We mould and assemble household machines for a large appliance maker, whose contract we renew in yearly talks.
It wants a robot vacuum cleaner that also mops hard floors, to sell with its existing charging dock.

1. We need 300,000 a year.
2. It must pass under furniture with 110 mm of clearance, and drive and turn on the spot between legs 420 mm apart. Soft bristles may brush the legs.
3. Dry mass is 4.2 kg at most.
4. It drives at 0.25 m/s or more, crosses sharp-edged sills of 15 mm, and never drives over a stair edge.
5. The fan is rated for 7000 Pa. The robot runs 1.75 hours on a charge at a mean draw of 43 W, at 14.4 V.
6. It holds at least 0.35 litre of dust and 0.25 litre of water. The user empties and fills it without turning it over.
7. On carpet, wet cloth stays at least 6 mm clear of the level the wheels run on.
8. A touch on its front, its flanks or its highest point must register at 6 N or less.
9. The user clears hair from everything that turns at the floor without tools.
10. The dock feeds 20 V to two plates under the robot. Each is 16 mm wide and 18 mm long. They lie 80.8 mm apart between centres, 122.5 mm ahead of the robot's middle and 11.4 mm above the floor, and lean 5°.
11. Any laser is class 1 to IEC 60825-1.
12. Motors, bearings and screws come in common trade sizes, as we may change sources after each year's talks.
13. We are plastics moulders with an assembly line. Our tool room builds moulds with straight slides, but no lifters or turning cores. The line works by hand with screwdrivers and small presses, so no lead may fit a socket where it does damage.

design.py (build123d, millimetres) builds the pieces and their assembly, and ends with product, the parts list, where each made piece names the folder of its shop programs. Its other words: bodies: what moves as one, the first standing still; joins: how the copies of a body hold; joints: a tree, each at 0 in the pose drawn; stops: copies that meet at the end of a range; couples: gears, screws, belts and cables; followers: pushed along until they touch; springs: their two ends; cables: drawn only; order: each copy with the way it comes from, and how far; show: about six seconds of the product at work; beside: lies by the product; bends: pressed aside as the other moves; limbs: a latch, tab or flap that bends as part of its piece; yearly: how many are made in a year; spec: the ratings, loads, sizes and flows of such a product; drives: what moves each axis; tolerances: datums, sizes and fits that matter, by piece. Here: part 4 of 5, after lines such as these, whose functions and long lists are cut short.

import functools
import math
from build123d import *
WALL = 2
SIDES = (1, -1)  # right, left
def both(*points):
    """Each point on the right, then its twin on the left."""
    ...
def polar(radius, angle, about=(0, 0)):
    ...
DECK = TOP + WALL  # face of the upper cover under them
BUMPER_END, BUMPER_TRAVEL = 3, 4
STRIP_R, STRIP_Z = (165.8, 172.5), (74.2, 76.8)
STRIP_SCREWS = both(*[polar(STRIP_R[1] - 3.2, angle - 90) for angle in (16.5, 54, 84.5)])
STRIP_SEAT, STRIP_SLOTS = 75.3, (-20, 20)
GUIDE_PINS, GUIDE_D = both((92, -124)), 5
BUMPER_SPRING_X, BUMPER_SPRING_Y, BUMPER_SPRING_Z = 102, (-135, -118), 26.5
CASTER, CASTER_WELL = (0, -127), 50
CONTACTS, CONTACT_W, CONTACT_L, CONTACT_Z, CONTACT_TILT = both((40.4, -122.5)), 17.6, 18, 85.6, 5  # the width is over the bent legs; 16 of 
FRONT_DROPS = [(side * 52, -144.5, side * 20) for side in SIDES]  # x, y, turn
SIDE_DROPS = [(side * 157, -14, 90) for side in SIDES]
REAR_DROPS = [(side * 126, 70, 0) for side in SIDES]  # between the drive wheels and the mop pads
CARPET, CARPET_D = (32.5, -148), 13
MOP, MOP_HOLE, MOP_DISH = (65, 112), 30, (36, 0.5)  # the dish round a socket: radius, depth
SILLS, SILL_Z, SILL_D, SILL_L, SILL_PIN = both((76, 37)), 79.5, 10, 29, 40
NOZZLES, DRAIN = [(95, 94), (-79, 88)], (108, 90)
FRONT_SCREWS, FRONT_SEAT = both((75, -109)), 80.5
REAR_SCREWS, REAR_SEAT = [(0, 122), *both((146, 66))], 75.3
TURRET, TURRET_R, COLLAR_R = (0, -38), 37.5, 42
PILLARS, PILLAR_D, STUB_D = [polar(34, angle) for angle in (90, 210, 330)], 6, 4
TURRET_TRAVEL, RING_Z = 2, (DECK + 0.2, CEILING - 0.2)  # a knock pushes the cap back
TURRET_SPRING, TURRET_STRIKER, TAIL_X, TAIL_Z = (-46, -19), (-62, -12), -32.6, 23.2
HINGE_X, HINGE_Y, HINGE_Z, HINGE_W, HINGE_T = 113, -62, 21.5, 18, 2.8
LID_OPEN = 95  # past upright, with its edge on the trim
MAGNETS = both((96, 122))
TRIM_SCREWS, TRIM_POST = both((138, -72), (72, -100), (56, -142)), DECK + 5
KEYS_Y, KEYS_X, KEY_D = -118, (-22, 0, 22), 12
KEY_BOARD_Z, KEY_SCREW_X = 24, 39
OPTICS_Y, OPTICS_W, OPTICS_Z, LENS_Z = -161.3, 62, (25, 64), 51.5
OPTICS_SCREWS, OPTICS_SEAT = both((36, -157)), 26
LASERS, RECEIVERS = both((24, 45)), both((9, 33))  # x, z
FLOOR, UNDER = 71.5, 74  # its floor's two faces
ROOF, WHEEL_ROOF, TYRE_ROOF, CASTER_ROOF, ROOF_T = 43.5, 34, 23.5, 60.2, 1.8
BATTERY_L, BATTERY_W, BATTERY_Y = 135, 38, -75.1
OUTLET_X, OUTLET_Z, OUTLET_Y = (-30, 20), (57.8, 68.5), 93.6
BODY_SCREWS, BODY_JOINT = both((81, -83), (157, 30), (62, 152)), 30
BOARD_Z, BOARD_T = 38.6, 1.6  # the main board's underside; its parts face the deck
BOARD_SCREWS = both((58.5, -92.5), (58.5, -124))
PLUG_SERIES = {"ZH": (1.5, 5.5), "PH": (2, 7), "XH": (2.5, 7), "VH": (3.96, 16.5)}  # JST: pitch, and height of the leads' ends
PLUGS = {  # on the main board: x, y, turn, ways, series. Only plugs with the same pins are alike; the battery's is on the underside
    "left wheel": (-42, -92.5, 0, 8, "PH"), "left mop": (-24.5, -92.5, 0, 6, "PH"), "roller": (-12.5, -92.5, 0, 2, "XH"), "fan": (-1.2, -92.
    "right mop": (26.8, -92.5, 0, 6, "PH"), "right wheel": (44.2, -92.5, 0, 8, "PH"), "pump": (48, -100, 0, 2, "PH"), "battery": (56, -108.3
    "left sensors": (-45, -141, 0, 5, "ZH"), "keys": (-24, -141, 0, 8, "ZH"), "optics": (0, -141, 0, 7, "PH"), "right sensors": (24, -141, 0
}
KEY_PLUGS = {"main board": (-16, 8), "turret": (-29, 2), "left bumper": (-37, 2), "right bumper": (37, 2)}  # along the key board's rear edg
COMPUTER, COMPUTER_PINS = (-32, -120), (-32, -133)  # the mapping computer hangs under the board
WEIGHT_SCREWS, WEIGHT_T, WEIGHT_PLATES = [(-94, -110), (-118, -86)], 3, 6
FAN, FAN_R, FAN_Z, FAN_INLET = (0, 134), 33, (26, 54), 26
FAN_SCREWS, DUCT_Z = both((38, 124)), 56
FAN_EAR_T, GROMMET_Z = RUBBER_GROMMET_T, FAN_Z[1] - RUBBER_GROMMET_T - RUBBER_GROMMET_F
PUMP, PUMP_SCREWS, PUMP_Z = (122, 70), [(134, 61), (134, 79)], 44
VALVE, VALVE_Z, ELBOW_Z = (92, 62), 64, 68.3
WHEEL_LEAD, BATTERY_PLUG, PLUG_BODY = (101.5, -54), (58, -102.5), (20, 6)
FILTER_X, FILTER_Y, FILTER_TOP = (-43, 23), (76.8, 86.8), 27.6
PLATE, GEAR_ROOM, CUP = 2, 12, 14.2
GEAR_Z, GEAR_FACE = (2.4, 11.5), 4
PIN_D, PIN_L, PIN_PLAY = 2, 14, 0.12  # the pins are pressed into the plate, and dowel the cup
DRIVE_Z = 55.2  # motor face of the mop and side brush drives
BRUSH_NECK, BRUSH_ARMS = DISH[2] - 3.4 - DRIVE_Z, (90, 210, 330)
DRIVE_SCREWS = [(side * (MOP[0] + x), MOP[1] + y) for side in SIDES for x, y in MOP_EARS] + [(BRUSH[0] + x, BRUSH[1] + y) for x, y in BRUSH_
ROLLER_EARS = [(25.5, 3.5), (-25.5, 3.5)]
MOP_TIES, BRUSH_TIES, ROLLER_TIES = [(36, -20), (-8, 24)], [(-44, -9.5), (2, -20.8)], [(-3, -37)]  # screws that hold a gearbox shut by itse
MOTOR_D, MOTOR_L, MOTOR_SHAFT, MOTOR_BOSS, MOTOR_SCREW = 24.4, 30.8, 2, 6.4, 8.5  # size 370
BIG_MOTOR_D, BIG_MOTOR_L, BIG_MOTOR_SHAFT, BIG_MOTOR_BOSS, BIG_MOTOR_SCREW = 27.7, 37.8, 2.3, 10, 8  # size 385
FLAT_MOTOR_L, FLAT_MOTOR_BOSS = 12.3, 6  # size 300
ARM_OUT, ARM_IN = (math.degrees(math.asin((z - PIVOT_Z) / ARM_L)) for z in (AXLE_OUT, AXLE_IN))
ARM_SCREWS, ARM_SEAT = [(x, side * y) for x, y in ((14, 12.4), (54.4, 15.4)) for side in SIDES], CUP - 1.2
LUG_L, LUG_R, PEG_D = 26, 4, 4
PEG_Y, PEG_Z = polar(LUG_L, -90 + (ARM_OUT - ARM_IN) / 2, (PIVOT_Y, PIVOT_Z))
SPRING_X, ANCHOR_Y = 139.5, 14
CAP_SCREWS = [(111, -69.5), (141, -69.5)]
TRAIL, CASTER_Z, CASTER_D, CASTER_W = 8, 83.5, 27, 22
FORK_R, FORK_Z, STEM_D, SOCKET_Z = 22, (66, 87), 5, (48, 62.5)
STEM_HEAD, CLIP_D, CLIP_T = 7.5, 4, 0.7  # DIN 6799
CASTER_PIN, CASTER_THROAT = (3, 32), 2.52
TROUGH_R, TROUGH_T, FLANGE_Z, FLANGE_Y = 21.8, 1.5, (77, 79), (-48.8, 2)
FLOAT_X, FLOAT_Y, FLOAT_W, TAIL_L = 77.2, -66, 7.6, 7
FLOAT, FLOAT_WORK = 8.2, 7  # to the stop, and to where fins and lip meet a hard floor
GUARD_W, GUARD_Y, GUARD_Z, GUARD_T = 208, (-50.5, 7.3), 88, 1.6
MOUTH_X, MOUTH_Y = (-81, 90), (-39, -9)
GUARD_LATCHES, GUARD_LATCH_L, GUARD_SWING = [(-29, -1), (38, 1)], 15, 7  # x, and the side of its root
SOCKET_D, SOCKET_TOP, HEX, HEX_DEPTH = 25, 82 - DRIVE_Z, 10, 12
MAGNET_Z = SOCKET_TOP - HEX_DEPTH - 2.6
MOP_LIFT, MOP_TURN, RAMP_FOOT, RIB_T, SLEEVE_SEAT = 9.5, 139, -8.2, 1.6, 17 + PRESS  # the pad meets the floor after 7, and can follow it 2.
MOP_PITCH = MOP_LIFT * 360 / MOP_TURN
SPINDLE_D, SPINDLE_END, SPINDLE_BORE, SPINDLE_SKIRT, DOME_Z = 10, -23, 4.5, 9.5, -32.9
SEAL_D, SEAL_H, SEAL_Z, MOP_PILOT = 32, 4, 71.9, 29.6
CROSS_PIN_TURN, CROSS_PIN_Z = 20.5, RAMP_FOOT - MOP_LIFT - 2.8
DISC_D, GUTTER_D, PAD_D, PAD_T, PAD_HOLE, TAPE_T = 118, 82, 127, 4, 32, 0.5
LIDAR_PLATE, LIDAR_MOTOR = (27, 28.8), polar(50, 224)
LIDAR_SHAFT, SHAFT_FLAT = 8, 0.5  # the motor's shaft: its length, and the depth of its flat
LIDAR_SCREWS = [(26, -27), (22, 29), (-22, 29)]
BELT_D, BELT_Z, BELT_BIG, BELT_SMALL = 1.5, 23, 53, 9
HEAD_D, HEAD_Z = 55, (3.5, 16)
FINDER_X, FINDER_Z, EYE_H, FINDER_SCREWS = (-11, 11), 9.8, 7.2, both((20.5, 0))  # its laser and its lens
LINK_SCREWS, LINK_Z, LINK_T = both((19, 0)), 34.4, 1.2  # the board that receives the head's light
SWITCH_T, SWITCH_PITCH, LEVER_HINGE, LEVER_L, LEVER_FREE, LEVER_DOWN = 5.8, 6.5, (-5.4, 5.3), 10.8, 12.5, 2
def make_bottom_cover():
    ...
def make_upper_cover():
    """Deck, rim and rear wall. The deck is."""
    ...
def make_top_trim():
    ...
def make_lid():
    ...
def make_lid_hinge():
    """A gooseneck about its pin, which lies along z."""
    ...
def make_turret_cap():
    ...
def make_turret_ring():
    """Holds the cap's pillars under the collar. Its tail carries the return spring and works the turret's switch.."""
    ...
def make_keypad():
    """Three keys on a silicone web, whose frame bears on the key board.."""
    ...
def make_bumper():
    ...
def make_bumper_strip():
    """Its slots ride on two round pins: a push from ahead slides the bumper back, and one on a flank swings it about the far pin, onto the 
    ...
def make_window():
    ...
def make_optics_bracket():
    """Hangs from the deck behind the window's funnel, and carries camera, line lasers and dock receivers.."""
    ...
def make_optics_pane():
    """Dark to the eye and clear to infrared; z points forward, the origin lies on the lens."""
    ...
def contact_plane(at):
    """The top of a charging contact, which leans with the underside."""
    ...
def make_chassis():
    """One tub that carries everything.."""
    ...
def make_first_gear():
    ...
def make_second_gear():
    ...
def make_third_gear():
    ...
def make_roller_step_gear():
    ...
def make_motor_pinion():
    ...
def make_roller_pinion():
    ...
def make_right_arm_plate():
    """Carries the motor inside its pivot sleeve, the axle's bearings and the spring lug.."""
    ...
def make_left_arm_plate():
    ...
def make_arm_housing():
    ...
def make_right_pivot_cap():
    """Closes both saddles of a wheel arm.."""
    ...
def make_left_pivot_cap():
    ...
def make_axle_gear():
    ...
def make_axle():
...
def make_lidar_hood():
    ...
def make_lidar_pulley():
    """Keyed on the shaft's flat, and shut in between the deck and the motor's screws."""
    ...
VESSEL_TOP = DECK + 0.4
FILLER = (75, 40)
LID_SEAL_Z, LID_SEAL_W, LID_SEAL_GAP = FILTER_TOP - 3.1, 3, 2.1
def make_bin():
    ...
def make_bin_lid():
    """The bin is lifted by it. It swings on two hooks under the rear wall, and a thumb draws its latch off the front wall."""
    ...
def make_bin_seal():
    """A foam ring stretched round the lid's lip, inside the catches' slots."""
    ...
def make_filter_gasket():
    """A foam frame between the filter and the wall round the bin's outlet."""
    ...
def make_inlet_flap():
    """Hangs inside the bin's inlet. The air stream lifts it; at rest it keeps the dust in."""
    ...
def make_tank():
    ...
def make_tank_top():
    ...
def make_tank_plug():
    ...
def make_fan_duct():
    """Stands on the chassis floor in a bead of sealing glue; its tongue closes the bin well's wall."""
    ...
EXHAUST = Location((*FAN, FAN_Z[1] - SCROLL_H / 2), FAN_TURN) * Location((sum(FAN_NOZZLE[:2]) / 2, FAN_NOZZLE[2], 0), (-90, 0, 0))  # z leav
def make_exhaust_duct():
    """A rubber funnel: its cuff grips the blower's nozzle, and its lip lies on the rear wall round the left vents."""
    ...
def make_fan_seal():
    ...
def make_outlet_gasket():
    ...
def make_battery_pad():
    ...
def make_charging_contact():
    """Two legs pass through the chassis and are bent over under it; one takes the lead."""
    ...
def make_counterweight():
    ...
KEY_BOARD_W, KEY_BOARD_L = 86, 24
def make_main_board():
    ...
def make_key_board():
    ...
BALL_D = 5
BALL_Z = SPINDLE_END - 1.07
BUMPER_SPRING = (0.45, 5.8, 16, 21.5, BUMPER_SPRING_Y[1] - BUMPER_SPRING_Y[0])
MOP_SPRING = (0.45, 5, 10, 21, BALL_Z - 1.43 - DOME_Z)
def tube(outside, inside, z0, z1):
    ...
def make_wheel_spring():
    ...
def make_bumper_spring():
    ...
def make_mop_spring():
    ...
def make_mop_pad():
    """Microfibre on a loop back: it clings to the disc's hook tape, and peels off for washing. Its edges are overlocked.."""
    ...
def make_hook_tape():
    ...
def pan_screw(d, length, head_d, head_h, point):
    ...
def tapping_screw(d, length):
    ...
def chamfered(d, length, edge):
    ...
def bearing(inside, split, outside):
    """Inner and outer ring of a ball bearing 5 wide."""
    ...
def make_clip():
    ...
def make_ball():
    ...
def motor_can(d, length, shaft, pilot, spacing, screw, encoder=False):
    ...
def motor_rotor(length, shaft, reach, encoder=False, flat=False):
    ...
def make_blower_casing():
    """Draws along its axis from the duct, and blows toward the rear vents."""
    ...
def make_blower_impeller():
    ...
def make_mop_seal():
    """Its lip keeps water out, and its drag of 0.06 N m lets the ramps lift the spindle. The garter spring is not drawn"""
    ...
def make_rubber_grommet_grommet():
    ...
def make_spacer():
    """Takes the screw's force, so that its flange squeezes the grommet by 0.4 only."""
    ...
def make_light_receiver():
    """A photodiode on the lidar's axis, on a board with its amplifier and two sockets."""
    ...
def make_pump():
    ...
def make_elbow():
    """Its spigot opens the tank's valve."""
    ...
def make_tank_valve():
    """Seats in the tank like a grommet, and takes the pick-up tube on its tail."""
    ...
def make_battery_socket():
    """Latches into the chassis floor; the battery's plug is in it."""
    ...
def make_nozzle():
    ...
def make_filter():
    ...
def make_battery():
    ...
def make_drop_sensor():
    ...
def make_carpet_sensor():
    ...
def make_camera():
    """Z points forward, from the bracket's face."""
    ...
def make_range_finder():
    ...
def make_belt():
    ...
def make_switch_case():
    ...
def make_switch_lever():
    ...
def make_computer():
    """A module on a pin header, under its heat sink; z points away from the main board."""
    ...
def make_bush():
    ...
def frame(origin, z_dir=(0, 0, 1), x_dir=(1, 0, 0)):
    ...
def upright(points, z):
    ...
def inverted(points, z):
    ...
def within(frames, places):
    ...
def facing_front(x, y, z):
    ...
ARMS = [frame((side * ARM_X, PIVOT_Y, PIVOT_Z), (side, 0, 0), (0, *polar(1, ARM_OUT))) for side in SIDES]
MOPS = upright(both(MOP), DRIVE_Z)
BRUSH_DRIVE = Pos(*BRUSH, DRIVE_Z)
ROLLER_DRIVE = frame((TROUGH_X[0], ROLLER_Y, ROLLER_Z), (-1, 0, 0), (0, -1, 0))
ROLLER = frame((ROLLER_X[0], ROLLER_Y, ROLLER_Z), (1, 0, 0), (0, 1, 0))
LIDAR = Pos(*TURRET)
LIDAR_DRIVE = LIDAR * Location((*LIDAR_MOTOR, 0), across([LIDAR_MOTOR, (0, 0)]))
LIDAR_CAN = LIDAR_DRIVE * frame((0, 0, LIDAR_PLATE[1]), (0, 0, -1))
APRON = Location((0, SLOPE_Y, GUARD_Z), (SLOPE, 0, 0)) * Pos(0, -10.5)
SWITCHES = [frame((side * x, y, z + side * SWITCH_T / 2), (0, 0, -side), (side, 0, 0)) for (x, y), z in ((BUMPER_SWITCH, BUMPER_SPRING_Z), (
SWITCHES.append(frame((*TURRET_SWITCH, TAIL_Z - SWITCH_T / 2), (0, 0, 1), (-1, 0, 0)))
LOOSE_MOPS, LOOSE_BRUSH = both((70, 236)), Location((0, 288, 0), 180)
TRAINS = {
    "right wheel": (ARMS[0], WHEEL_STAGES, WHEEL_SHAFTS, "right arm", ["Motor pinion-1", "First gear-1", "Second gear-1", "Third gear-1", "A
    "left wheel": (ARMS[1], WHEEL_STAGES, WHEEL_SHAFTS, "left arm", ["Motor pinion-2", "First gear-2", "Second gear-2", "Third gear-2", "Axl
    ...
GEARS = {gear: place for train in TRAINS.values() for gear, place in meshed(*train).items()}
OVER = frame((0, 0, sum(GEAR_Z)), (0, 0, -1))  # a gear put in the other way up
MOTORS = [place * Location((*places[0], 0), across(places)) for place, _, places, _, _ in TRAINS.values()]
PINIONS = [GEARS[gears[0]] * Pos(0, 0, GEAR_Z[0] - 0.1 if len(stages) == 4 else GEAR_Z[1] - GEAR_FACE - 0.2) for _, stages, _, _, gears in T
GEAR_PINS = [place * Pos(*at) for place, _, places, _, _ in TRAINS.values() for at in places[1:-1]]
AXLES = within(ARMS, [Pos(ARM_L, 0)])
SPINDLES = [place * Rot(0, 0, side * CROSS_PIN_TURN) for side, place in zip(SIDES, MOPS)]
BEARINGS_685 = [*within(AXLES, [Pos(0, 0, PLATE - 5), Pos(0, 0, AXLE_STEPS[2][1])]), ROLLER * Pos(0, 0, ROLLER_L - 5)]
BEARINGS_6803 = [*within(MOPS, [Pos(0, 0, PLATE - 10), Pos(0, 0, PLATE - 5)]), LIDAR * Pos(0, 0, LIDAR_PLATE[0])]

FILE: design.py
# Screws by size, then by what they fasten. The motors' screws are set with thread lock.
SCREWS = {
    "Screw 2.9x8": {"main board": inverted(BOARD_SCREWS, BOARD_Z - BOARD_T), "bottom cover": upright(FRONT_SCREWS, FRONT_SEAT) + upright(REAR_SCREWS, REAR_SEAT), "upper cover": upright(BODY_SCREWS, BODY_JOINT + WALL),
                    "pivot caps": upright(both(*CAP_SCREWS), UNDER + 1.8), "lidar": within([LIDAR], inverted(LIDAR_SCREWS, LIDAR_PLATE[0])), "pump": inverted(PUMP_SCREWS, PUMP_Z - 2)},
    "Screw 2.9x13": {"drives": inverted(DRIVE_SCREWS, DRIVE_Z), "fan": inverted(FAN_SCREWS, GROMMET_Z)},
    "Screw 2.9x25": {"counterweight": inverted(WEIGHT_SCREWS, FLOOR - WEIGHT_PLATES * WEIGHT_T)},
    "Screw 2.2x6.5": {"strip": upright(STRIP_SCREWS, STRIP_SEAT), "key board": upright(both((KEY_SCREW_X, KEYS_Y)), KEY_BOARD_Z + BOARD_T), "optics": upright(OPTICS_SCREWS, OPTICS_SEAT + 1.8),
                      "top trim": upright(TRIM_SCREWS, TRIM_POST + 1.6), "roller cover": within([ROLLER_DRIVE], upright(ROLLER_TIES, 2 * PLATE)), "light receiver": within([LIDAR], upright(LINK_SCREWS, LINK_Z + LINK_T)),
                      "right mop case": within(MOPS[:1], upright(MOP_TIES, 2 * PLATE)), "left mop case": within(MOPS[1:], upright([(-x, y) for x, y in MOP_TIES], 2 * PLATE)), "brush case": within([BRUSH_DRIVE], upright(BRUSH_TIES, 2 * PLATE))},
    "Screw 2.2x9.5": {"roller gearbox": within([ROLLER_DRIVE], upright(ROLLER_EARS, 2 * PLATE)), "turret": within([LIDAR], upright(PILLARS, RING_Z[1])), "range finder": within([LIDAR], upright(FINDER_SCREWS, HEAD_Z[1] + 1.8))},
    "Screw 2.2x16": {"right arm": within(ARMS[:1], upright(ARM_SCREWS, ARM_SEAT)), "left arm": within(ARMS[1:], upright(ARM_SCREWS, ARM_SEAT))},
    "Screw M2.5x5": {f"{name} motor": within([place], upright(both((BIG_MOTOR_SCREW if name == "roller" else MOTOR_SCREW, 0)), PLATE)) for name, place in zip(TRAINS, MOTORS)},
    "Screw M2x4": {"lidar motor": within([LIDAR_DRIVE], inverted(both((MOTOR_SCREW, 0)), LIDAR_PLATE[0]))},
}


def screw_places(size):
    return [place for places in SCREWS[size].values() for place in places]


def gear_places(name):
    return [place for gear, place in GEARS.items() if gear.startswith(name)]


if __name__ == "__main__":
    first_gear, second_gear, third_gear, small_pinion, axle_gear = make_first_gear(), make_second_gear(), make_third_gear(), make_motor_pinion(), make_axle_gear()
    arm_housing, axle, tyre, spindle, seal, disc, mop_pad = make_arm_housing(), make_axle(), make_tyre(), make_mop_spindle(), make_mop_seal(), make_mop_disc(), make_mop_pad()
    hinge, sill_roller, contact, weight = make_lid_hinge(), make_sill_roller(), make_charging_contact(), make_counterweight()
    wheel_spring, bumper_spring, mop_spring = make_wheel_spring(), make_bumper_spring(), make_mop_spring()
    size_370 = MOTOR_D, MOTOR_L, MOTOR_SHAFT, MOTOR_BOSS, MOTOR_SCREW, 2.5
    encoder_can, encoder_rotor = motor_can(*size_370, True), motor_rotor(MOTOR_L, MOTOR_SHAFT, GEAR_Z[1], True)
    (inner_685, outer_685), (inner_6800, outer_6800), (inner_6803, outer_6803) = bearing(5, 6.9, 11), bearing(10, 12.9, 19), bearing(17, 19.9, 26)
    gear_pin, cross_pin, sill_pin = chamfered(PIN_D, PIN_L, 0.2), chamfered(PIN_D, 16, 0.2), chamfered(PIN_D, SILL_PIN, 0.2)
    small_magnet, large_magnet, ball = chamfered(6, 2, 0.15), chamfered(8, 2, 0.15), make_ball()
    switch_case, switch_lever, drop_sensor, nozzle, bristles = make_switch_case(), make_switch_lever(), make_drop_sensor(), make_nozzle(), make_bristles()
    hook_tape, grommet, spacer = make_hook_tape(), make_rubber_grommet_grommet(), make_spacer()
    laser, receiver = chamfered(6, 12, 0.3), chamfered(5, 8, 0.3)
    tapping = {(d, length): tapping_screw(d, length) for d, lengths in ((2.9, (8, 13, 25)), (2.2, (6.5, 9.5, 16))) for length in lengths}
    motor_screw, flat_motor_screw = pan_screw(2.5, 5, 5, 2.1, 0.3), pan_screw(2, 4, 4, 1.6, 0.25)
    assembly = Compound(children=[
        Location() * make_chassis(),  # Chassis-1
        Location() * make_bottom_cover(),  # Bottom cover-1
        Location() * make_upper_cover(),  # Upper cover-1
        Location() * make_top_trim(),  # Top trim-1
        Location() * make_lid(),  # Lid-1
        *[frame((x, y, HINGE_Z), (1, 0, 0), (0, 1, 0)) * hinge for x, y in both((HINGE_X, HINGE_Y))],  # Lid hinge
        LIDAR * make_turret_cap(),  # Turret cap-1
        LIDAR * make_turret_ring(),  # Turret ring-1
        Pos(0, KEYS_Y) * make_keypad(),  # Keypad-1
        Location() * make_bumper(),  # Bumper-1
        Location() * make_bumper_strip(),  # Bumper strip-1
        Location() * make_window(),  # Window-1
        Location() * make_optics_bracket(),  # Optics bracket-1
        facing_front(0, OPTICS_Y, LENS_Z) * make_optics_pane(),  # Optics pane-1
        ARMS[0] * make_right_arm_plate(),  # Right arm plate-1
        ARMS[1] * make_left_arm_plate(),  # Left arm plate-1
        *[place * arm_housing for place in ARMS],  # Arm housing
        Location() * make_right_pivot_cap(),  # Right pivot cap-1
        Location() * make_left_pivot_cap(),  # Left pivot cap-1
        *[place * small_pinion for place in PINIONS[:5]],  # Motor pinion
        *[place * first_gear for place in gear_places("First gear")],  # First gear
        *[place * OVER * second_gear for place in gear_places("Second gear")],  # Second gear
        *[place * third_gear for place in gear_places("Third gear")],  # Third gear
        *[place * axle_gear for place in AXLES],  # Axle gear
        *[place * axle for place in AXLES],  # Axle
        *[place * make_hub() for place in AXLES],  # Hub
        *[place * tyre for place in AXLES],  # Tyre
        *[frame((x, y, PEG_Z), (0, 1, 0)) * wheel_spring for x, y in both((SPRING_X, PEG_Y + PEG_D / 2))],  # Wheel spring
        Pos(*CASTER) * make_caster_fork(),  # Caster fork-1
        Pos(*CASTER) * make_caster_stem(),  # Caster stem-1
        frame((CASTER[0], CASTER[1] - TRAIL, CASTER_Z), (1, 0, 0), (0, 1, 0)) * make_caster_roller(),  # Caster roller-1
        *[frame((x, y, SILL_Z), (1, 0, 0), (0, 1, 0)) * sill_roller for x, y in SILLS],  # Sill roller
        Location() * make_roller_housing(),  # Roller housing-1
        ROLLER_DRIVE * make_roller_gear_plate(),  # Roller gear plate-1
        ROLLER_DRIVE * make_roller_gear_cover(),  # Roller gear cover-1
        PINIONS[5] * make_roller_pinion(),  # Roller pinion-1
        GEARS["Roller step gear-1"] * OVER * make_roller_step_gear(),  # Roller step gear-1
        ROLLER_DRIVE * make_roller_drive_gear(),  # Roller drive gear-1
        ROLLER * make_roller_tube(),  # Roller tube-1
        ROLLER * make_roller_drive_plug(),  # Roller drive plug-1
        ROLLER * frame((0, 0, ROLLER_L), (0, 0, -1)) * make_roller_idle_plug(),  # Roller idle plug-1
        ROLLER * make_roller_fins(),  # Roller fins-1
        ROLLER * Pos(0, 0, ROLLER_L) * make_roller_end_cap(),  # Roller end cap-1
        Location() * make_brush_guard(),  # Brush guard-1
        APRON * make_guard_apron(),  # Guard apron-1
        Pos(0, MOUTH_Y[1], GUARD_Z) * make_guard_lip(),  # Guard lip-1
        Location() * make_bellows(),  # Bellows-1
        Location() * make_inlet_frame(),  # Inlet frame-1
        BRUSH_DRIVE * make_brush_case(),  # Brush case-1
        BRUSH_DRIVE * make_brush_plate(),  # Brush plate-1
        BRUSH_DRIVE * make_brush_gear(),  # Brush gear-1
        LOOSE_BRUSH * make_side_brush_hub(),  # Side brush hub-1
        MOPS[0] * make_right_mop_case(),  # Right mop case-1
        MOPS[1] * make_left_mop_case(),  # Left mop case-1
        MOPS[0] * make_right_mop_plate(),  # Right mop plate-1
        MOPS[1] * make_left_mop_plate(),  # Left mop plate-1
        MOPS[0] * make_right_mop_sleeve(),  # Right mop sleeve-1
        MOPS[1] * make_left_mop_sleeve(),  # Left mop sleeve-1
        *[place * spindle for place in SPINDLES],  # Mop spindle
        *[place * Pos(0, 0, DOME_Z) * mop_spring for place in MOPS],  # Mop spring
        *[place * disc for place in upright(LOOSE_MOPS, PAD_T + TAPE_T)],  # Mop disc
        *[place * hook_tape for place in upright(LOOSE_MOPS, PAD_T)],  # Hook tape
        *[place * mop_pad for place in upright(LOOSE_MOPS, 0)],  # Mop pad
        LIDAR * make_lidar_base(),  # Lidar base-1
        LIDAR * make_lidar_rotor(),  # Lidar rotor-1
        LIDAR * make_lidar_hood(),  # Lidar hood-1
        LIDAR_DRIVE * make_lidar_pulley(),  # Lidar pulley-1
        Location() * make_bin(),  # Bin-1
        Location() * make_bin_lid(),  # Bin lid-1
        Pos(0, 0, LID_SEAL_Z) * make_bin_seal(),  # Bin seal-1
        facing_front(0, FILTER_Y[1] + 3.7, 0) * make_filter_gasket(),  # Filter gasket-1
        Location() * make_inlet_flap(),  # Inlet flap-1
        Location() * make_tank(),  # Tank-1
        Location() * make_tank_top(),  # Tank top-1
        Pos(*FILLER, VESSEL_TOP + 0.2) * make_tank_plug(),  # Tank plug-1
        Location() * make_fan_duct(),  # Fan duct-1
        EXHAUST * make_exhaust_duct(),  # Exhaust duct-1
        Pos(*FAN, DUCT_Z - 3) * make_fan_seal(),  # Fan seal-1
        facing_front(0, OUTLET_Y + 0.5, 0) * make_outlet_gasket(),  # Outlet gasket-1
        Pos(0, BATTERY_Y, ROOF + ROOF_T + BATTERY_W) * make_battery_pad(),  # Battery pad-1
        *[contact_plane(at) * contact for at in CONTACTS],  # Charging contact
        *[Pos(0, 0, FLOOR - (k + 1) * WEIGHT_T) * weight for k in range(WEIGHT_PLATES)],  # Counterweight
        *[frame((x, y, BUMPER_SPRING_Z), (0, 1, 0)) * bumper_spring for x, y in both((BUMPER_SPRING_X, BUMPER_SPRING_Y[0]))],  # Bumper spring
        frame((*TURRET_SPRING, TAIL_Z), (0, 1, 0)) * bumper_spring,  # Turret spring-1
        frame((0, 0, BOARD_Z), (0, 0, -1), (-1, 0, 0)) * make_main_board(),  # Main board-1
        frame((0, KEYS_Y, KEY_BOARD_Z + BOARD_T), (0, 0, -1), (-1, 0, 0)) * make_key_board(),  # Key board-1
        *[place * encoder_can for place in MOTORS[:4]],  # Encoder motor
        *[place * encoder_rotor for place in MOTORS[:4]],  # Encoder motor rotor
        MOTORS[4] * motor_can(*size_370),  # Side brush motor-1
        MOTORS[4] * motor_rotor(MOTOR_L, MOTOR_SHAFT, GEAR_Z[1]),  # Side brush motor rotor-1
        MOTORS[5] * motor_can(BIG_MOTOR_D, BIG_MOTOR_L, BIG_MOTOR_SHAFT, BIG_MOTOR_BOSS, BIG_MOTOR_SCREW, 2.5),  # Roller motor-1
        MOTORS[5] * motor_rotor(BIG_MOTOR_L, BIG_MOTOR_SHAFT, GEAR_Z[1]),  # Roller motor rotor-1
        LIDAR_CAN * motor_can(MOTOR_D, FLAT_MOTOR_L, MOTOR_SHAFT, FLAT_MOTOR_BOSS, MOTOR_SCREW, 2),  # Lidar motor-1
        LIDAR_CAN * motor_rotor(FLAT_MOTOR_L, MOTOR_SHAFT, LIDAR_SHAFT, flat=True),  # Lidar motor rotor-1
        LIDAR * make_belt(),  # Lidar belt-1
        LIDAR * make_range_finder(),  # Range finder-1
        LIDAR * tube(31, 27, BELT_Z - 2.5, LIDAR_PLATE[0]),  # Sending coil-1
        LIDAR * tube(25.5, 20, HEAD_Z[1] + 1.8, BELT_Z + 2.5),  # Receiving coil-1
        LIDAR * make_light_receiver(),  # Light receiver-1
        Pos(*FAN) * make_blower_casing(),  # Blower-1
        Pos(*FAN) * make_blower_impeller(),  # Blower impeller-1
        *[place * grommet for place in upright(FAN_SCREWS, FAN_Z[1])],  # Grommet
        *[place * spacer for place in upright(FAN_SCREWS, GROMMET_Z)],  # Spacer
        *[place * seal for place in upright(both(MOP), SEAL_Z)],  # Mop seal
        Pos(*PUMP) * make_pump(),  # Pump-1
        Pos(*VALVE, VALVE_Z) * make_tank_valve(),  # Tank valve-1
        Pos(*VALVE) * make_elbow(),  # Elbow-1
        *[place * nozzle for place in upright(NOZZLES, 0)],  # Nozzle
        Location() * make_filter(),  # Filter-1
        Pos(0, BATTERY_Y, ROOF + ROOF_T) * make_battery(),  # Battery-1
        Pos(*BATTERY_PLUG) * make_battery_socket(),  # Battery socket-1
        *[Location((x, y, 0), turn) * drop_sensor for x, y, turn in FRONT_DROPS + SIDE_DROPS + REAR_DROPS],  # Drop sensor
        Pos(*COMPUTER, BOARD_Z) * make_computer(),  # Mapping computer-1
        Pos(*CARPET) * make_carpet_sensor(),  # Carpet sensor-1
        facing_front(0, OPTICS_Y, LENS_Z) * make_camera(),  # Camera-1
        *[frame((x, OPTICS_Y, z), (0, 1, 0)) * laser for x, z in LASERS],  # Line laser
        *[frame((x, OPTICS_Y, z), (0, 1, 0)) * receiver for x, z in RECEIVERS],  # Dock receiver
        *[place * switch_case for place in SWITCHES],  # Switch
        *[place * switch_lever for place in SWITCHES[:2]],  # Bumper switch lever
        *[place * Location((*LEVER_HINGE, 0), LEVER_DOWN - LEVER_FREE) * Pos(*LEVER_HINGE).inverse() * switch_lever for place in SWITCHES[2:4]],  # Wheel switch lever
        SWITCHES[4] * switch_lever,  # Turret switch lever-1
        *[LOOSE_BRUSH * Rot(0, 0, angle) * bristles for angle in BRUSH_ARMS],  # Bristles
        *[place * inner_685 for place in BEARINGS_685],  # Bearing 685 inner ring
        *[place * outer_685 for place in BEARINGS_685],  # Bearing 685 outer ring
        ROLLER_DRIVE * Pos(0, 0, PLATE - 5) * inner_6800,  # Bearing 6800 inner ring-1
        ROLLER_DRIVE * Pos(0, 0, PLATE - 5) * outer_6800,  # Bearing 6800 outer ring-1
        *[place * inner_6803 for place in BEARINGS_6803],  # Bearing 6803 inner ring
        *[place * outer_6803 for place in BEARINGS_6803],  # Bearing 6803 outer ring
        BRUSH_DRIVE * Pos(0, 0, BRUSH_NECK - 8) * make_bush(),  # Bush-1
        *[place * gear_pin for place in GEAR_PINS],  # Gear pin
        *[place * frame((-8, 0, CROSS_PIN_Z), (1, 0, 0), (0, 1, 0)) * cross_pin for place in SPINDLES],  # Cross pin
        *[frame((x - SILL_PIN / 2, y, SILL_Z), (1, 0, 0), (0, 1, 0)) * sill_pin for x, y in SILLS],  # Sill pin
        frame((CASTER[0] - CASTER_PIN[1] / 2, CASTER[1] - TRAIL, CASTER_Z), (1, 0, 0), (0, 1, 0)) * chamfered(*CASTER_PIN, 0.3),  # Caster pin-1
        Pos(*CASTER, SOCKET_Z[0] - 0.22 - CLIP_T) * make_clip(),  # Caster clip-1
        *[place * Pos(0, 0, BALL_Z) * ball for place in MOPS],  # Thrust ball
        *[place * small_magnet for place in upright(MAGNETS, DECK + 0.5) + upright(MAGNETS, DECK + 2.5) + upright(LOOSE_MOPS, PAD_T + TAPE_T + 1.5 + HEX_DEPTH)],  # Magnet 6
        *[place * Pos(0, 0, MAGNET_Z) * large_magnet for place in MOPS],  # Magnet 8
        *[place * tapping[2.9, 8] for place in screw_places("Screw 2.9x8")],  # Screw 2.9x8
        *[place * tapping[2.9, 13] for place in screw_places("Screw 2.9x13")],  # Screw 2.9x13
        *[place * tapping[2.9, 25] for place in screw_places("Screw 2.9x25")],  # Screw 2.9x25
        *[place * tapping[2.2, 6.5] for place in screw_places("Screw 2.2x6.5")],  # Screw 2.2x6.5
        *[place * tapping[2.2, 9.5] for place in screw_places("Screw 2.2x9.5")],  # Screw 2.2x9.5
        *[place * tapping[2.2, 16] for place in screw_places("Screw 2.2x16")],  # Screw 2.2x16
        *[place * motor_screw for place in screw_places("Screw M2.5x5")],  # Screw M2.5x5
        *[place * flat_motor_screw for place in screw_places("Screw M2x4")],  # Screw M2x4
    ])


# ---- The product

def named(piece, *numbers):
    return [f"{piece}-{number}" for number in numbers]


def every(piece, count):
    return named(piece, *range(1, count + 1))


def one(*pieces):
    return [f"{piece}-1" for piece in pieces]


def screws(job):
    """The copies of the screws that do one job."""
    for size, jobs in SCREWS.items():
        uses = [use for use, places in jobs.items() for _ in places]
        if job in jobs:
            return [f"{size}-{number}" for number, use in enumerate(uses, 1) if use == job]


def rings(size, ring, *numbers):
    return named(f"Bearing {size} {ring} ring", *numbers)


def pins(train):
    uses = [name for name, (_, _, places, _, _) in TRAINS.items() for _ in places[1:-1]]
    return [f"Gear pin-{number}" for number, use in enumerate(uses, 1) if use == train]


def point(place, z=0):
    return [round(value, 3) for value in (place * Pos(0, 0, z)).position]


def axis_of(place, sign=1):
    return [round(sign * value, 6) for value in place.z_axis.direction]


def hinge_joint(name, on, place, **more):
    return {"name": name, "type": "hinge", "on": on, "moves": name, "at": point(place), "axis": axis_of(place), **more}


def put(copies, way, travel=60, **more):
    return {"put": [copies] if isinstance(copies, str) else copies, "from": way, "travel": travel, **more}


def group(name, first, *steps):
    return {"group": name, "steps": [{"put": [first]}, *steps]}


def motor_unit(name, grams, spacing, screw, pitch):
    holes = [{"male": False, "d": screw, "pitch": pitch, "from": [x, 0, 0], "to": [x, 0, -3.5]} for x in (spacing, -spacing)]
    return {"bought": name, "material": "steel", "finish": "zinc steel", "grams": grams, "threads": holes}


def unit(name, finish, grams, material="plastic"):
    return {"bought": name, "material": material, "finish": finish, "grams": grams}


WHITE, BLACK, GREY, CREAM = "#f2f2f4 plastic", "#131417 plastic", "#8b8d92 plastic", "#efeadc plastic"
MADE = [  # material, finish, pieces
    ("ABS", WHITE, ["Upper cover", "Top trim", "Lid", "Lid hinge", "Turret cap", "Bumper"]),
    ("ABS", BLACK, ["Chassis", "Bottom cover", "Bumper strip", "Optics bracket", "Right pivot cap", "Left pivot cap", "Hub", "Roller housing", "Brush guard", "Fan duct", "Lidar base", "Lidar rotor", "Lidar hood",
                    "Inlet frame", "Turret ring"]),
    ("ABS", GREY, ["Bin lid", "Tank", "Tank top", "Mop disc"]),
    ("PC", "#08090b plastic", ["Window", "Optics pane"]),
    ("PC", "clear", ["Bin"]),
    ("PA6-GF30", BLACK, ["Right arm plate", "Left arm plate", "Arm housing", "Roller gear plate", "Roller gear cover", "Brush case", "Brush plate", "Right mop case", "Left mop case", "Right mop plate", "Left mop plate"]),
    ("PA6", CREAM, ["Second gear", "Axle gear", "Roller drive gear", "Right mop sleeve", "Left mop sleeve"]),
    ("PA6", BLACK, ["Brush gear", "Caster fork", "Side brush hub", "Roller drive plug", "Roller idle plug"]),
    ("acetal (POM)", CREAM, ["First gear", "Third gear", "Roller step gear", "Lidar pulley"]),
    ("acetal (POM)", BLACK, ["Caster roller", "Sill roller", "Mop spindle", "Roller end cap"]),
    ("aluminium 6063-T6", "aluminium", ["Roller tube"]),
    ("brass C360", "brass", ["Motor pinion"]),
    ("sintered steel", "steel", ["Roller pinion"]),
    ("TPE", "#303338 rubber", ["Tyre"]),
    ("TPE", "#5a5b5e rubber", ["Roller fins"]),
    ("TPE", "#35363b rubber", ["Guard apron"]),
    ("TPE", "black rubber", ["Bellows"]),
    ("rubber EPDM", "black rubber", ["Inlet flap", "Exhaust duct"]),
    ("TPE", "#d6d0c2 rubber", ["Guard lip"]),
    ("silicone", "#d8d8da rubber", ["Keypad", "Tank plug"]),
    ("foam", "black rubber", ["Fan seal", "Outlet gasket", "Filter gasket", "Bin seal", "Battery pad"]),
    ("fabric", "#c9ccd2 cloth", ["Mop pad", "Hook tape"]),
    ("cold-heading steel C10C", "blackened steel", ["Axle", "Caster stem"]),
    ("steel DC01", "zinc steel", ["Counterweight"]),
    ("brass C260", "nickel", ["Charging contact"]),
    ("spring steel", "steel", ["Wheel spring", "Bumper spring", "Mop spring"]),
    ("FR4", "green plastic", ["Main board", "Key board"]),
]
ENCODER_MOTOR, BRUSH_MOTOR = "brushed DC motor 370, 12 V 6500 rpm 6 W, with Hall encoder", "brushed DC motor 370, 12 V 6500 rpm 3 W"
ROLLER_MOTOR, FLAT_MOTOR = "brushed DC motor 385, 12 V 9500 rpm 15 W", "brushed DC motor 300, 5 V 2400 rpm 0.5 W"
BLOWER, SWITCH = "brushless fan motor with centrifugal impeller and casing, 14.4 V 43 W 34000 rpm 7000 Pa, with driver and speed output", "subminiature microswitch with lever, 13 x 6, 3 A"
pieces = {name: {"folder": name.lower().replace(" ", "_"), "material": material, "finish": finish} for material, finish, names in MADE for name in names}
pieces["Charging contact"]["set"] = True
pieces["Turret spring"] = pieces["Bumper spring"]
pieces |= {
    "Encoder motor": motor_unit(ENCODER_MOTOR, 58, MOTOR_SCREW, 2.5, 0.45), "Encoder motor rotor": unit(ENCODER_MOTOR, "steel", 2, "steel"),
    "Side brush motor": motor_unit(BRUSH_MOTOR, 50, MOTOR_SCREW, 2.5, 0.45), "Side brush motor rotor": unit(BRUSH_MOTOR, "steel", 1, "steel"),
    "Roller motor": motor_unit(ROLLER_MOTOR, 73.5, BIG_MOTOR_SCREW, 2.5, 0.45), "Roller motor rotor": unit(ROLLER_MOTOR, "steel", 1.5, "steel"),
    "Lidar motor": motor_unit(FLAT_MOTOR, 21.5, MOTOR_SCREW, 2, 0.4), "Lidar motor rotor": unit(FLAT_MOTOR, "steel", 0.5, "steel"),
    "Blower": unit(BLOWER, BLACK, 158), "Blower impeller": unit(BLOWER, BLACK, 12),
    "Grommet": unit("rubber grommet for a 6 mm hole, 6 x 4, 1.5 mm panel", "black rubber", 0.23, "rubber") | {"flexible": True}, "Spacer": unit("flanged spacer sleeve 4 x 3.2 x 4.5, flange 8", "brass", 0.3, "brass"),
    "Mop seal": unit("rotary shaft seal 25 x 32 x 4, type A, nbr", "black rubber", 2.5, "rubber NBR"),
    "Switch": unit(SWITCH, BLACK, 0.5, "pbt"), **{f"{use} switch lever": unit(SWITCH, "stainless steel", 0.1, "stainless steel 301") for use in ("Bumper", "Wheel", "Turret")},
    "Lidar belt": unit("round drive belt 1.5 mm, endless, 200 long", "black rubber", 0.5, "polyurethane rubber"),
    "Range finder": unit("laser triangulation range finder module 5 V 1 W, class 1, with infrared data emitter and optical fork", BLACK, 22),
    "Light receiver": unit("infrared data receiver module for the range finder, 5 V, serial output", "green plastic", 2),
    "Sending coil": unit("wireless power sending coil with driver, 5 V 1.5 W", "copper", 7, "copper"), "Receiving coil": unit("wireless power receiving coil with rectifier, 5 V 1 W", "copper", 7, "copper"),
    "Pump": unit("two-channel peristaltic pump 12 V 1.5 W, 6 ml/min", GREY, 42),
    "Elbow": unit("barbed elbow for 2 mm tube", CREAM, 0.4, "ABS"), "Nozzle": unit("barbed drip nozzle for 2 mm tube", BLACK, 0.2, "ABS"),
    "Tank valve": unit("self-closing tank valve for an 8 mm hole, opened by a 4 mm spigot", "#d8d8da rubber", 0.4, "silicone"),
    "Filter": unit("pleated E11 filter 66 x 42 x 10, with a washable mesh before it", WHITE, 12),
    "Battery": unit("lithium-ion battery pack 14.4 V 6.4 Ah, 4S2P 18650, with protection and thermistor", "blue plastic", 420),
    "Battery socket": unit("panel-mount wire-to-wire connector with its plug, 5 ways of 8.5 A, keyed", CREAM, 2, "PA6"),
    "Mapping computer": unit("quad-core computer module with Wi-Fi, audio amplifier and heat sink, 5 V 3 W", "black anodised aluminium", 42, "aluminium"),
    "Drop sensor": unit("infrared drop sensor module 3.3 V", "#1b1d24 plastic", 3), "Carpet sensor": unit("ultrasonic carpet sensor module 5 V with open-collector output", "#24252a plastic", 4),
    "Camera": unit("infrared camera module 3.3 V 0.4 W", "#3c3d44 plastic", 7), "Line laser": unit("infrared line laser module 6 x 12, 3.3 V 0.05 W, class 1", "brass", 1.5, "brass"),
    "Dock receiver": unit("infrared receiver module 38 kHz, 3.3 V", BLACK, 0.4),
    "Bristles": unit("nylon bristle tuft", BLACK, 0.4, "nylon"),
    "Bush": unit("sintered bronze bush 8 x 12 x 8", "bronze", 3.3, "sintered bronze"),
    **{f"Bearing {size} {ring} ring": {"bought": f"BEARING {size}"} for size in (685, 6800, 6803) for ring in ("inner", "outer")},
    "Gear pin": {"bought": f"ISO2338 2x{PIN_L}"}, "Sill pin": {"bought": f"ISO2338 2x{SILL_PIN}"}, "Caster pin": {"bought": "ISO2338 {}x{}".format(*CASTER_PIN)},
    "Cross pin": unit("grooved pin 2 x 16, ISO 8740", "steel", 0.4, "stainless steel"),  # its grooves are not drawn
    "Caster clip": {"bought": f"DIN6799 {CLIP_D}"}, "Thrust ball": {"bought": f"BALL {BALL_D}"}, "Magnet 6": {"bought": "MAGNET 6x2"}, "Magnet 8": {"bought": "MAGNET 8x2"},
    **{size: {"bought": size.replace("Screw M", "ISO7045 M").replace("Screw", "TAPPING"), "finish": "blackened steel"} for size in SCREWS},
}

UP, DOWN, RIGHT, LEFT, FRONT, REAR = [0, 0, 1], [0, 0, -1], [1, 0, 0], [-1, 0, 0], [0, -1, 0], [0, 1, 0]
HANDS = [(1, "right", 1), (2, "left", -1)]
MOTOR_COPIES = dict(zip(TRAINS, [*zip(every("Encoder motor", 4), every("Encoder motor rotor", 4)), one("Side brush motor", "Side brush motor rotor"), one("Roller motor", "Roller motor rotor")]))
bodies = {
    "frame": one("Chassis"),
    "bumper": [*one("Bumper", "Bumper strip", "Window"), *screws("strip")],
    "turret": [*one("Turret cap", "Turret ring"), *screws("turret")],
    "turret switch": one("Turret switch lever"),
    "lid": ["Lid-1", *every("Lid hinge", 2), *every("Magnet 6", 2)],
    "bin": one("Bin", "Bin lid", "Bin seal", "Filter", "Filter gasket", "Inlet flap"),
    "tank": one("Tank", "Tank top", "Tank plug", "Tank valve"),
    "caster": one("Caster fork", "Caster stem", "Caster clip", "Caster pin"),
    "caster roller": one("Caster roller"),
    "roller housing": [*one("Roller housing", "Roller gear plate", "Roller gear cover", "Roller motor", "Roller end cap", "Brush guard", "Guard apron", "Guard lip"), *rings(6800, "outer", 1), *rings(685, "inner", 5),
                       *pins("roller"), *screws("roller motor"), *screws("roller cover"), *screws("roller gearbox")],
    "roller": [*one("Roller drive gear", "Roller tube", "Roller drive plug", "Roller idle plug", "Roller fins"), *rings(6800, "inner", 1), *rings(685, "outer", 5)],
    "side brush": one("Brush gear"),
    "lidar": [*one("Lidar rotor", "Lidar hood", "Range finder", "Receiving coil"), *rings(6803, "inner", 5), *screws("range finder")],
    "lidar motor": one("Lidar pulley", "Lidar motor rotor"),
    "fan": one("Blower impeller"),
}

joints = [
    {"name": "bumper", "type": "slide", "on": "frame", "moves": "bumper", "at": [0, GUIDE_PINS[0][1], STRIP_Z[0]], "axis": REAR, "range": [0, BUMPER_TRAVEL]},
    {"name": "turret", "type": "slide", "on": "frame", "moves": "turret", "at": [*TURRET, DECK], "axis": REAR, "range": [0, TURRET_TRAVEL]},
    hinge_joint("turret switch", "frame", SWITCHES[4] * Pos(*LEVER_HINGE, SWITCH_T / 2), range=[LEVER_DOWN - LEVER_FREE, 0]),
    hinge_joint("lid", "frame", frame((0, HINGE_Y, HINGE_Z), LEFT, REAR), range=[0, LID_OPEN], holds_by=named("Magnet 6", 1, 3), lifted=True),
    *[{"name": name, "type": "slide", "on": "frame", "moves": name, "at": [x, 40, FLOOR], "axis": DOWN, "range": [0, 60], "comes_out": True, "lifted": True, "after": {"lid": LID_OPEN}, "holds_by": grip}
      for name, x, grip in (("bin", -40, one("Outlet gasket", "Bin")), ("tank", 70, one("Tank valve", "Elbow")))],
    hinge_joint("caster", "frame", Pos(*CASTER, SOCKET_Z[1])),
    hinge_joint("caster roller", "caster", frame((CASTER[0], CASTER[1] - TRAIL, CASTER_Z), RIGHT, REAR)),
    hinge_joint("roller housing", "frame", frame((0, FLOAT_Y, FLANGE_Z[0]), RIGHT, REAR), range=[0, FLOAT], holds_by="load"),
    hinge_joint("lidar", "frame", LIDAR * Pos(0, 0, LIDAR_PLATE[0])),
    hinge_joint("lidar motor", "frame", LIDAR_DRIVE * Pos(0, 0, LIDAR_PLATE[0])),
    hinge_joint("fan", "frame", Pos(*FAN, FAN_Z[0])),
]
stops = [{"joint": "bumper", "at": at, "between": one("Bumper strip", "Chassis")} for at in (0, BUMPER_TRAVEL)] + [{"joint": "roller housing", "at": at, "between": one("Roller housing", "Chassis")} for at in (0, FLOAT)]
stops += [{"joint": "lid", "at": LID_OPEN, "between": one("Lid", "Top trim")}] + [{"joint": "turret", "at": at, "between": one("Turret cap", "Upper cover")} for at in (0, TURRET_TRAVEL)]
couples = [{"follows": "lidar motor", "drive": "lidar", "between": one("Lidar pulley", "Lidar rotor"), "belt": "Lidar belt-1"}]
followers = [{"joint": "turret switch", "between": one("Turret switch lever", "Turret ring"), "toward": 1}]
springs = [{"copy": "Turret spring-1", "from": ["turret", [*TURRET_SPRING, TAIL_Z]], "to": ["frame", [TURRET_SPRING[0], TURRET_SPRING[1] + BUMPER_SPRING[4], TAIL_Z]]}]
aside = []
joins = [
    *[[a, b, "press"] for a, b in [one("Caster stem", "Caster fork"), one("Bush", "Brush case"), one("Carpet sensor", "Chassis"), one("Elbow", "Chassis"), one("Exhaust duct", "Blower"), ("Switch-5", "Upper cover-1"),
                                   one("Lidar pulley", "Lidar motor rotor"), one("Tank plug", "Tank top"), one("Tank valve", "Tank"),
                                   ("Bearing 6800 outer ring-1", "Roller gear plate-1"), ("Bearing 6800 inner ring-1", "Roller drive gear-1"), ("Bearing 685 outer ring-5", "Roller idle plug-1"),
                                   ("Bearing 685 inner ring-5", "Roller end cap-1"), ("Bearing 6803 outer ring-5", "Lidar base-1"), ("Bearing 6803 inner ring-5", "Lidar rotor-1")]],
    *[[a, b, "glue"] for a, b in [one("Window", "Bumper"), one("Optics pane", "Optics bracket"), one("Camera", "Optics bracket"), one("Guard apron", "Brush guard"), one("Guard lip", "Brush guard"),
                                  one("Outlet gasket", "Fan duct"), one("Fan seal", "Fan duct"), one("Battery pad", "Battery"), one("Sending coil", "Lidar base"), one("Receiving coil", "Lidar rotor"),
                                  one("Roller drive plug", "Roller tube"), one("Roller idle plug", "Roller tube"), one("Fan duct", "Chassis"), one("Bin seal", "Bin lid"), one("Filter gasket", "Filter"), one("Inlet flap", "Bin")]],
    [*one("Mapping computer", "Main board"), "solder"], [*one("Tank top", "Tank"), "weld"], [*one("Roller fins", "Roller tube"), "overmould"],
    [*one("Bellows", "Inlet frame"), "overmould"], [*one("Bellows", "Roller housing"), "glue"],  # with primer, on the bench, before the module goes in
    *[[*one(a, b), "snap"] for a, b in (("Brush guard", "Roller housing"), ("Caster clip", "Caster stem"), ("Caster pin", "Caster fork"), ("Bin lid", "Bin"), ("Battery socket", "Chassis"))],
    *[["Side brush hub-1", tuft, "overmould"] for tuft in every("Bristles", 3)],
    # a gear pin is pressed into the plate, and its other end is borne by the cup
    *[[pin, plate, "press"] for train, plate in zip(TRAINS, one("Right arm plate", "Left arm plate", "Right mop plate", "Left mop plate", "Brush plate", "Roller gear plate")) for pin in pins(train)],
]

for n, hand, side in HANDS:
    plate, mop_plate, sleeve = f"{hand.title()} arm plate-1", f"{hand.title()} mop plate-1", f"{hand.title()} mop sleeve-1"
    pair, arm, mop = (2 * n - 1, 2 * n), ARMS[n - 1], MOPS[n - 1]
    bodies |= {
        f"{hand} arm": [plate, f"Arm housing-{n}", f"Encoder motor-{n}", *rings(685, "outer", *pair), *pins(f"{hand} wheel"), *screws(f"{hand} arm"), *screws(f"{hand} wheel motor")],
        f"{hand} wheel": [f"Axle gear-{n}", f"Axle-{n}", f"Hub-{n}", f"Tyre-{n}", *rings(685, "inner", *pair)],
        f"{hand} mop": [sleeve, *rings(6803, "inner", *pair)],
        f"{hand} mop lift": [f"Mop spindle-{n}", f"Cross pin-{n}", f"Magnet 8-{n}", f"Thrust ball-{n}"],
        f"{hand} sill roller": [f"Sill roller-{n}"],
        f"{hand} bumper switch": [f"Bumper switch lever-{n}"],
        f"{hand} wheel switch": [f"Wheel switch lever-{n}"],
    }
    lever = lambda k: SWITCHES[k] * Pos(*LEVER_HINGE, SWITCH_T / 2)
    joints += [
        hinge_joint(f"{hand} arm", "frame", frame(point(arm), RIGHT, REAR), range=[round(ARM_IN - ARM_OUT, 2), 0]),
        hinge_joint(f"{hand} sill roller", "frame", frame((*SILLS[n - 1], SILL_Z), RIGHT, REAR)),
        hinge_joint(f"{hand} bumper switch", "frame", lever(n - 1), range=[LEVER_DOWN - LEVER_FREE, 0]),
        hinge_joint(f"{hand} wheel switch", "frame", lever(n + 1), range=[0, LEVER_FREE - LEVER_DOWN]),
    ]
    stops += [{"joint": f"{hand} arm", "at": 0, "between": [plate, "Chassis-1"]}, {"joint": f"{hand} arm", "at": round(ARM_IN - ARM_OUT, 2), "between": [f"Arm housing-{n}", "Chassis-1"]}]
    stops += [{"joint": f"{hand} mop lift", "at": at, "between": [f"Cross pin-{n}", sleeve]} for at in (0, side * MOP_TURN)]
    followers += [{"joint": f"{hand} bumper switch", "between": [f"Bumper switch lever-{n}", "Bumper-1"], "toward": 1}, {"joint": f"{hand} wheel switch", "between": [f"Wheel switch lever-{n}", plate], "toward": 1}]
    springs += [
        {"copy": f"Wheel spring-{n}", "from": [f"{hand} arm", [side * SPRING_X, round(PEG_Y + PEG_D / 2, 3), round(PEG_Z, 3)]], "to": ["frame", [side * SPRING_X, ANCHOR_Y - PEG_D / 2, round(PEG_Z, 3)]]},
        {"copy": f"Bumper spring-{n}", "from": ["bumper", [side * BUMPER_SPRING_X, BUMPER_SPRING_Y[0], BUMPER_SPRING_Z]], "to": ["frame", [side * BUMPER_SPRING_X, BUMPER_SPRING_Y[1], BUMPER_SPRING_Z]]},
        {"copy": f"Mop spring-{n}", "from": ["frame", point(mop, DOME_Z)], "to": [f"{hand} mop lift", point(mop, DOME_Z + MOP_SPRING[4])]},
    ]
    joins += [[a, b, "press"] for a, b in [
        (f"Axle-{n}", f"Hub-{n}"), (f"Axle-{n}", f"Axle gear-{n}"), (f"Cross pin-{n}", f"Mop spindle-{n}"), (f"Mop seal-{n}", "Chassis-1"), (f"Nozzle-{n}", "Chassis-1"), (f"Switch-{n}", "Upper cover-1"), (f"Switch-{n + 2}", "Chassis-1"),
        *[(ring, seat) for size, kind, seat in ((685, "outer", plate), (6803, "outer", mop_plate), (6803, "inner", sleeve)) for ring in rings(size, kind, *pair)]]]
    joins += [[a, b, "glue"] for a, b in [
        (f"Magnet 6-{n}", "Lid-1"), (f"Magnet 6-{n + 2}", "Upper cover-1"), (f"Magnet 6-{n + 4}", f"Mop disc-{n}"), (f"Hook tape-{n}", f"Mop disc-{n}"),
        (f"Line laser-{n}", "Optics bracket-1"), (f"Dock receiver-{n}", "Optics bracket-1")]]
    joins.append([f"Hook tape-{n}", f"Mop pad-{n}", "rests"])  # and its hooks cling to the pad's loops
    joins += [[f"Tyre-{n}", f"Hub-{n}", "overmould"], [f"Mop spindle-{n}", f"Magnet 8-{n}", "overmould"], [f"Lid hinge-{n}", "Lid-1", "weld"], [f"Charging contact-{n}", "Chassis-1", "stake"]]
    out, inward, train = axis_of(arm), axis_of(arm, -1), f"{hand} wheel"
    aside += [
        group(f"{hand} wheel", f"Hub-{n}", put(f"Tyre-{n}", inward), put(f"Axle-{n}", inward)),
        group(f"{hand} arm", plate, put([*rings(685, "outer", pair[0]), *rings(685, "inner", pair[0])], out), put([*rings(685, "outer", pair[1]), *rings(685, "inner", pair[1])], inward),
              put(pins(train), out), put(list(MOTOR_COPIES[train]), inward), put(screws(f"{train} motor"), out), put(f"Motor pinion-{n}", out), put(f"@{hand} wheel", inward),
              put([f"First gear-{n}", f"Third gear-{n}"], out), put(f"Second gear-{n}", out), put(f"Axle gear-{n}", out), put(f"Arm housing-{n}", out), put(screws(f"{hand} arm"), out)),
        group(f"{hand} socket", f"Magnet 8-{n}", put(f"Mop spindle-{n}", DOWN)),
        group(f"{hand} spindle", sleeve, put(f"@{hand} socket", UP), put(f"Cross pin-{n}", axis_of(SPINDLES[n - 1] * Rot(0, 90, 0))), put(f"Thrust ball-{n}", DOWN)),
        group(f"{hand} mop drive", mop_plate, *[put([*rings(6803, "outer", k), *rings(6803, "inner", k)], UP) for k in pair], put(pins(f"{hand} mop"), UP), put(list(MOTOR_COPIES[f"{hand} mop"]), DOWN), put(screws(f"{hand} mop motor"), UP),
              put(f"Motor pinion-{n + 2}", UP), put(f"Third gear-{n + 2}", UP), put(f"Second gear-{n + 2}", UP), put(f"Mop spring-{n}", UP), put(f"@{hand} spindle", UP), put(f"{hand.title()} mop case-1", UP),
              put(screws(f"{hand} mop case"), UP)),
        group(f"{hand} sill roller", f"Sill pin-{n}", put(f"Sill roller-{n}", RIGHT)),
    ]

for train, (place, stages, places, carrier, gears) in TRAINS.items():
    names = [f"{train} motor", *[f"{train} {gear[:-2].lower().removeprefix('roller ')}" for gear in gears[1:-1]], train]
    bodies |= {name: [gear] for name, gear in zip(names[1:-1], gears[1:-1])} | {names[0]: [gears[0], MOTOR_COPIES[train][1]]}
    joins.append([gears[0], MOTOR_COPIES[train][1], "press"])  # the press's anvil bears on the shaft's own tail
    joints += [hinge_joint(name, carrier, place * Pos(*at, GEAR_Z[0])) for name, at in zip(names, places)]
    couples += [{"follows": names[k], "drive": names[k + 1], "ratio": -large / small, "between": gears[k:k + 2]} for k, (_, small, large) in reversed(list(enumerate(stages)))]
joints += [{"name": f"{hand} mop lift", "type": "screw", "on": f"{hand} mop", "moves": f"{hand} mop lift", "at": point(MOPS[n - 1], CROSS_PIN_Z), "axis": UP, "pitch": round(side * MOP_PITCH, 3), "range": sorted([0, side * MOP_TURN]),
            "holds_by": [f"Mop seal-{n}", f"Mop spindle-{n}"]} for n, hand, side in HANDS]

order = [
    *aside,
    group("brush drive", "Brush plate-1", put(pins("side brush"), UP), put(MOTOR_COPIES["side brush"], DOWN), put(screws("side brush motor"), UP), put("Motor pinion-5", UP), put("Third gear-5", UP), put("Second gear-5", UP),
          put("Brush gear-1", UP), put("Brush case-1", UP), put(screws("brush case"), UP), put("Bush-1", UP)),
    group("roller gearbox", "Roller gear plate-1", put([*rings(6800, "outer", 1), *rings(6800, "inner", 1)], LEFT), put(pins("roller"), LEFT), put(MOTOR_COPIES["roller"], RIGHT), put(screws("roller motor"), LEFT), put("Roller pinion-1", LEFT),
          put("Roller drive gear-1", LEFT), put("Roller step gear-1", LEFT), put("Roller gear cover-1", LEFT), put(screws("roller cover"), LEFT)),
    group("roller", "Roller tube-1", put("Roller fins-1", RIGHT, 180), put("Roller drive plug-1", LEFT), put("Roller idle plug-1", RIGHT), put([*rings(685, "outer", 5), *rings(685, "inner", 5)], RIGHT), put("Roller end cap-1", RIGHT)),
    group("guard", "Brush guard-1", put(one("Guard apron", "Guard lip"), UP)),
    group("bellows", "Inlet frame-1", put("Bellows-1", FRONT)),
    group("roller module", "Roller housing-1", put("@bellows", axis_of(SPOUT)), put("@roller", UP), put("@roller gearbox", LEFT), put(screws("roller gearbox"), LEFT)),
    group("caster roller", "Caster pin-1", put("Caster roller-1", RIGHT)),
    group("caster", "Caster fork-1", put("Caster stem-1", UP), put("@caster roller", UP)),
    {"group": "blower", "steps": [{"put": one("Blower", "Blower impeller")}, put(every("Grommet", 2), DOWN), put(every("Spacer", 2), DOWN), put("Exhaust duct-1", axis_of(EXHAUST))]},
    group("lidar head", "Lidar rotor-1", put("Receiving coil-1", UP), put("Range finder-1", DOWN), put("Lidar hood-1", DOWN), put(screws("range finder"), UP)),
    group("lidar", "Lidar base-1", put([*rings(6803, "outer", 5), *rings(6803, "inner", 5)], DOWN), put("Sending coil-1", DOWN), put(one("Lidar motor", "Lidar motor rotor"), UP), put(screws("lidar motor"), DOWN),
          put("Lidar pulley-1", DOWN), put("@lidar head", DOWN), put("Lidar belt-1", DOWN, in_place="wound"), put("Light receiver-1", UP), put(screws("light receiver"), UP)),
    group("main board", "Main board-1", put("Mapping computer-1", UP)),
    group("duct", "Fan duct-1", put("Outlet gasket-1", FRONT), put("Fan seal-1", DOWN)),
    group("optics", "Optics bracket-1", put(["Camera-1", *every("Line laser", 2), *every("Dock receiver", 2)], REAR), put("Optics pane-1", FRONT)),
    group("lid", "Lid-1", put([*every("Lid hinge", 2), *every("Magnet 6", 2)], UP)),
    group("top", "Upper cover-1", put("Turret cap-1", DOWN), put("Turret ring-1", UP), put(screws("turret"), UP), put("Turret spring-1", UP), put(["Switch-5", "Turret switch lever-1"], UP),
          put("Keypad-1", UP), put("Key board-1", UP), put(screws("key board"), UP), put(named("Magnet 6", 3, 4), DOWN),
          *[put([f"Switch-{n}", f"Bumper switch lever-{n}"], UP) for n in (1, 2)], put("@optics", UP), put(screws("optics"), UP), put(every("Bumper spring", 2), UP),
          put("@lid", DOWN), put("Top trim-1", DOWN), put(screws("top trim"), UP)),
    group("bumper", "Bumper-1", put("Window-1", REAR)),
    group("filter", "Filter-1", put("Filter gasket-1", REAR)),
    group("bin lid", "Bin lid-1", put("Bin seal-1", UP)),
    group("bin", "Bin-1", put("Inlet flap-1", DOWN), put("@filter", DOWN), put("@bin lid", DOWN)),
    group("tank", "Tank-1", put("Tank valve-1", UP), put("Tank top-1", DOWN), put("Tank plug-1", DOWN)),
    {"put": ["Chassis-1"]},
    put(every("Charging contact", 2), axis_of(contact_plane(CONTACTS[0]))), put(["Battery socket-1", *every("Drop sensor", 6), "Carpet sensor-1"], UP), put(["Elbow-1", *every("Nozzle", 2)], DOWN, 80),
    *[put(f"@{name}", DOWN, 80) for name in ("right mop drive", "left mop drive", "brush drive", "duct")], put(screws("drives"), DOWN), put(every("Mop seal", 2), UP),
    put("@blower", DOWN), put(screws("fan"), DOWN), put("Pump-1", DOWN), put(screws("pump"), DOWN),
    *[put(plate, DOWN) for plate in every("Counterweight", WEIGHT_PLATES)], put(screws("counterweight"), DOWN),
    put("@caster", UP), put("Caster clip-1", LEFT, 12), put("@roller module", UP, 80),
    put("@right arm", UP, 80), put("@left arm", UP, 80), put(one("Right pivot cap", "Left pivot cap"), UP), put(screws("pivot caps"), UP),
    put(every("Wheel spring", 2), DOWN), *[put([f"Switch-{n + 2}", f"Wheel switch lever-{n}"], DOWN) for n in (1, 2)],
    put("@main board", DOWN), put(screws("main board"), DOWN), put("@lidar", DOWN), put(screws("lidar"), DOWN),
    put("@bin", DOWN, 80), put("@tank", DOWN, 80), put("@top", DOWN, 80), put(screws("upper cover"), UP, 70),
    put("@bumper", FRONT, 190), put("Bumper strip-1", UP), put(screws("strip"), UP),
    put("@right sill roller", UP), put("@left sill roller", UP), put("Battery-1", UP), put("Battery pad-1", UP),
    put("Bottom cover-1", UP), put(screws("bottom cover"), UP), {"put": ["@guard"], "turn": {"at": [0, FLANGE_Y[0], FLANGE_Z[0]], "axis": RIGHT, "angle": GUARD_SWING}, "path": [[0, -1.3, 0], [0, 0, 40]]},
    put(every("Mop pad", 2), UP), put(every("Hook tape", 2), UP), put(every("Mop disc", 2), UP), put(named("Magnet 6", 5, 6), UP), put("Side brush hub-1", UP), put(every("Bristles", 3), UP),
]


def lead(d, finish, *way, start="frame", end="frame"):
    """A cable through points on the body start, whose last point lies on the body end."""
    headings = [(Vector(after) - Vector(before)).normalized() for before, after in zip([way[0], *way], [*way[1:], way[-1]])]
    return {"d": d, "finish": finish, "through": [[end if at is way[-1] else start, list(at), [round(value, 3) for value in heading]] for at, heading in zip(way, headings)]}


def plug(name, pin=None):
    """The end of a plug on the main board or the key board, at its middle or at one pin."""
    if name in KEY_PLUGS:
        x, ways = KEY_PLUGS[name]
        return x + (0 if pin is None else pin - (ways + 1) / 2), KEYS_Y + KEY_BOARD_L / 2, KEY_BOARD_Z + BOARD_T + 1.5
    x, y, turn, ways, series = PLUGS[name]
    pitch, height = PLUG_SERIES[series]
    off = 0 if pin is None else (pin - (ways + 1) / 2) * pitch
    return (*[round(value, 3) for value in polar(off, 180 - turn, (x, y))], BOARD_Z + height if name == "battery" else BOARD_Z - BOARD_T - height)


def twin(name, way, ends, pins=(1, 2), end="frame"):
    """A red and a black lead, side by side from two pins of a plug to two terminals."""
    return [lead(1.1, colour, plug(name, pin), *[(x, y, z + 0.6 * side) for x, y, z in way], tuple(tip), end=end) for side, colour, pin, tip in zip(SIDES, ("red rubber", WIRES), pins, ends)]


def terminals(switch):
    return [point(switch * Pos(x, -5), SWITCH_T / 2) for x in (-5.08, 0)]


def tags(motor, d, length):
    return [point(motor * Pos(x, y), -length - 1.8) for x, y in both((d / 2 - 3, 0))]


def sided(side, *way):
    return [(side * x, y, z) for x, y, z in way]


REAR_LANE = [(70, -73, 30), (100, -73, 30), (131, -72, 30), (149.5, -59, 30), (151.5, -30, 30), (148, 5, 30), (148, 35, 30)]  # over the wheel housings
WIRES, TUBE = "black rubber", "#e4e6e8 rubber"
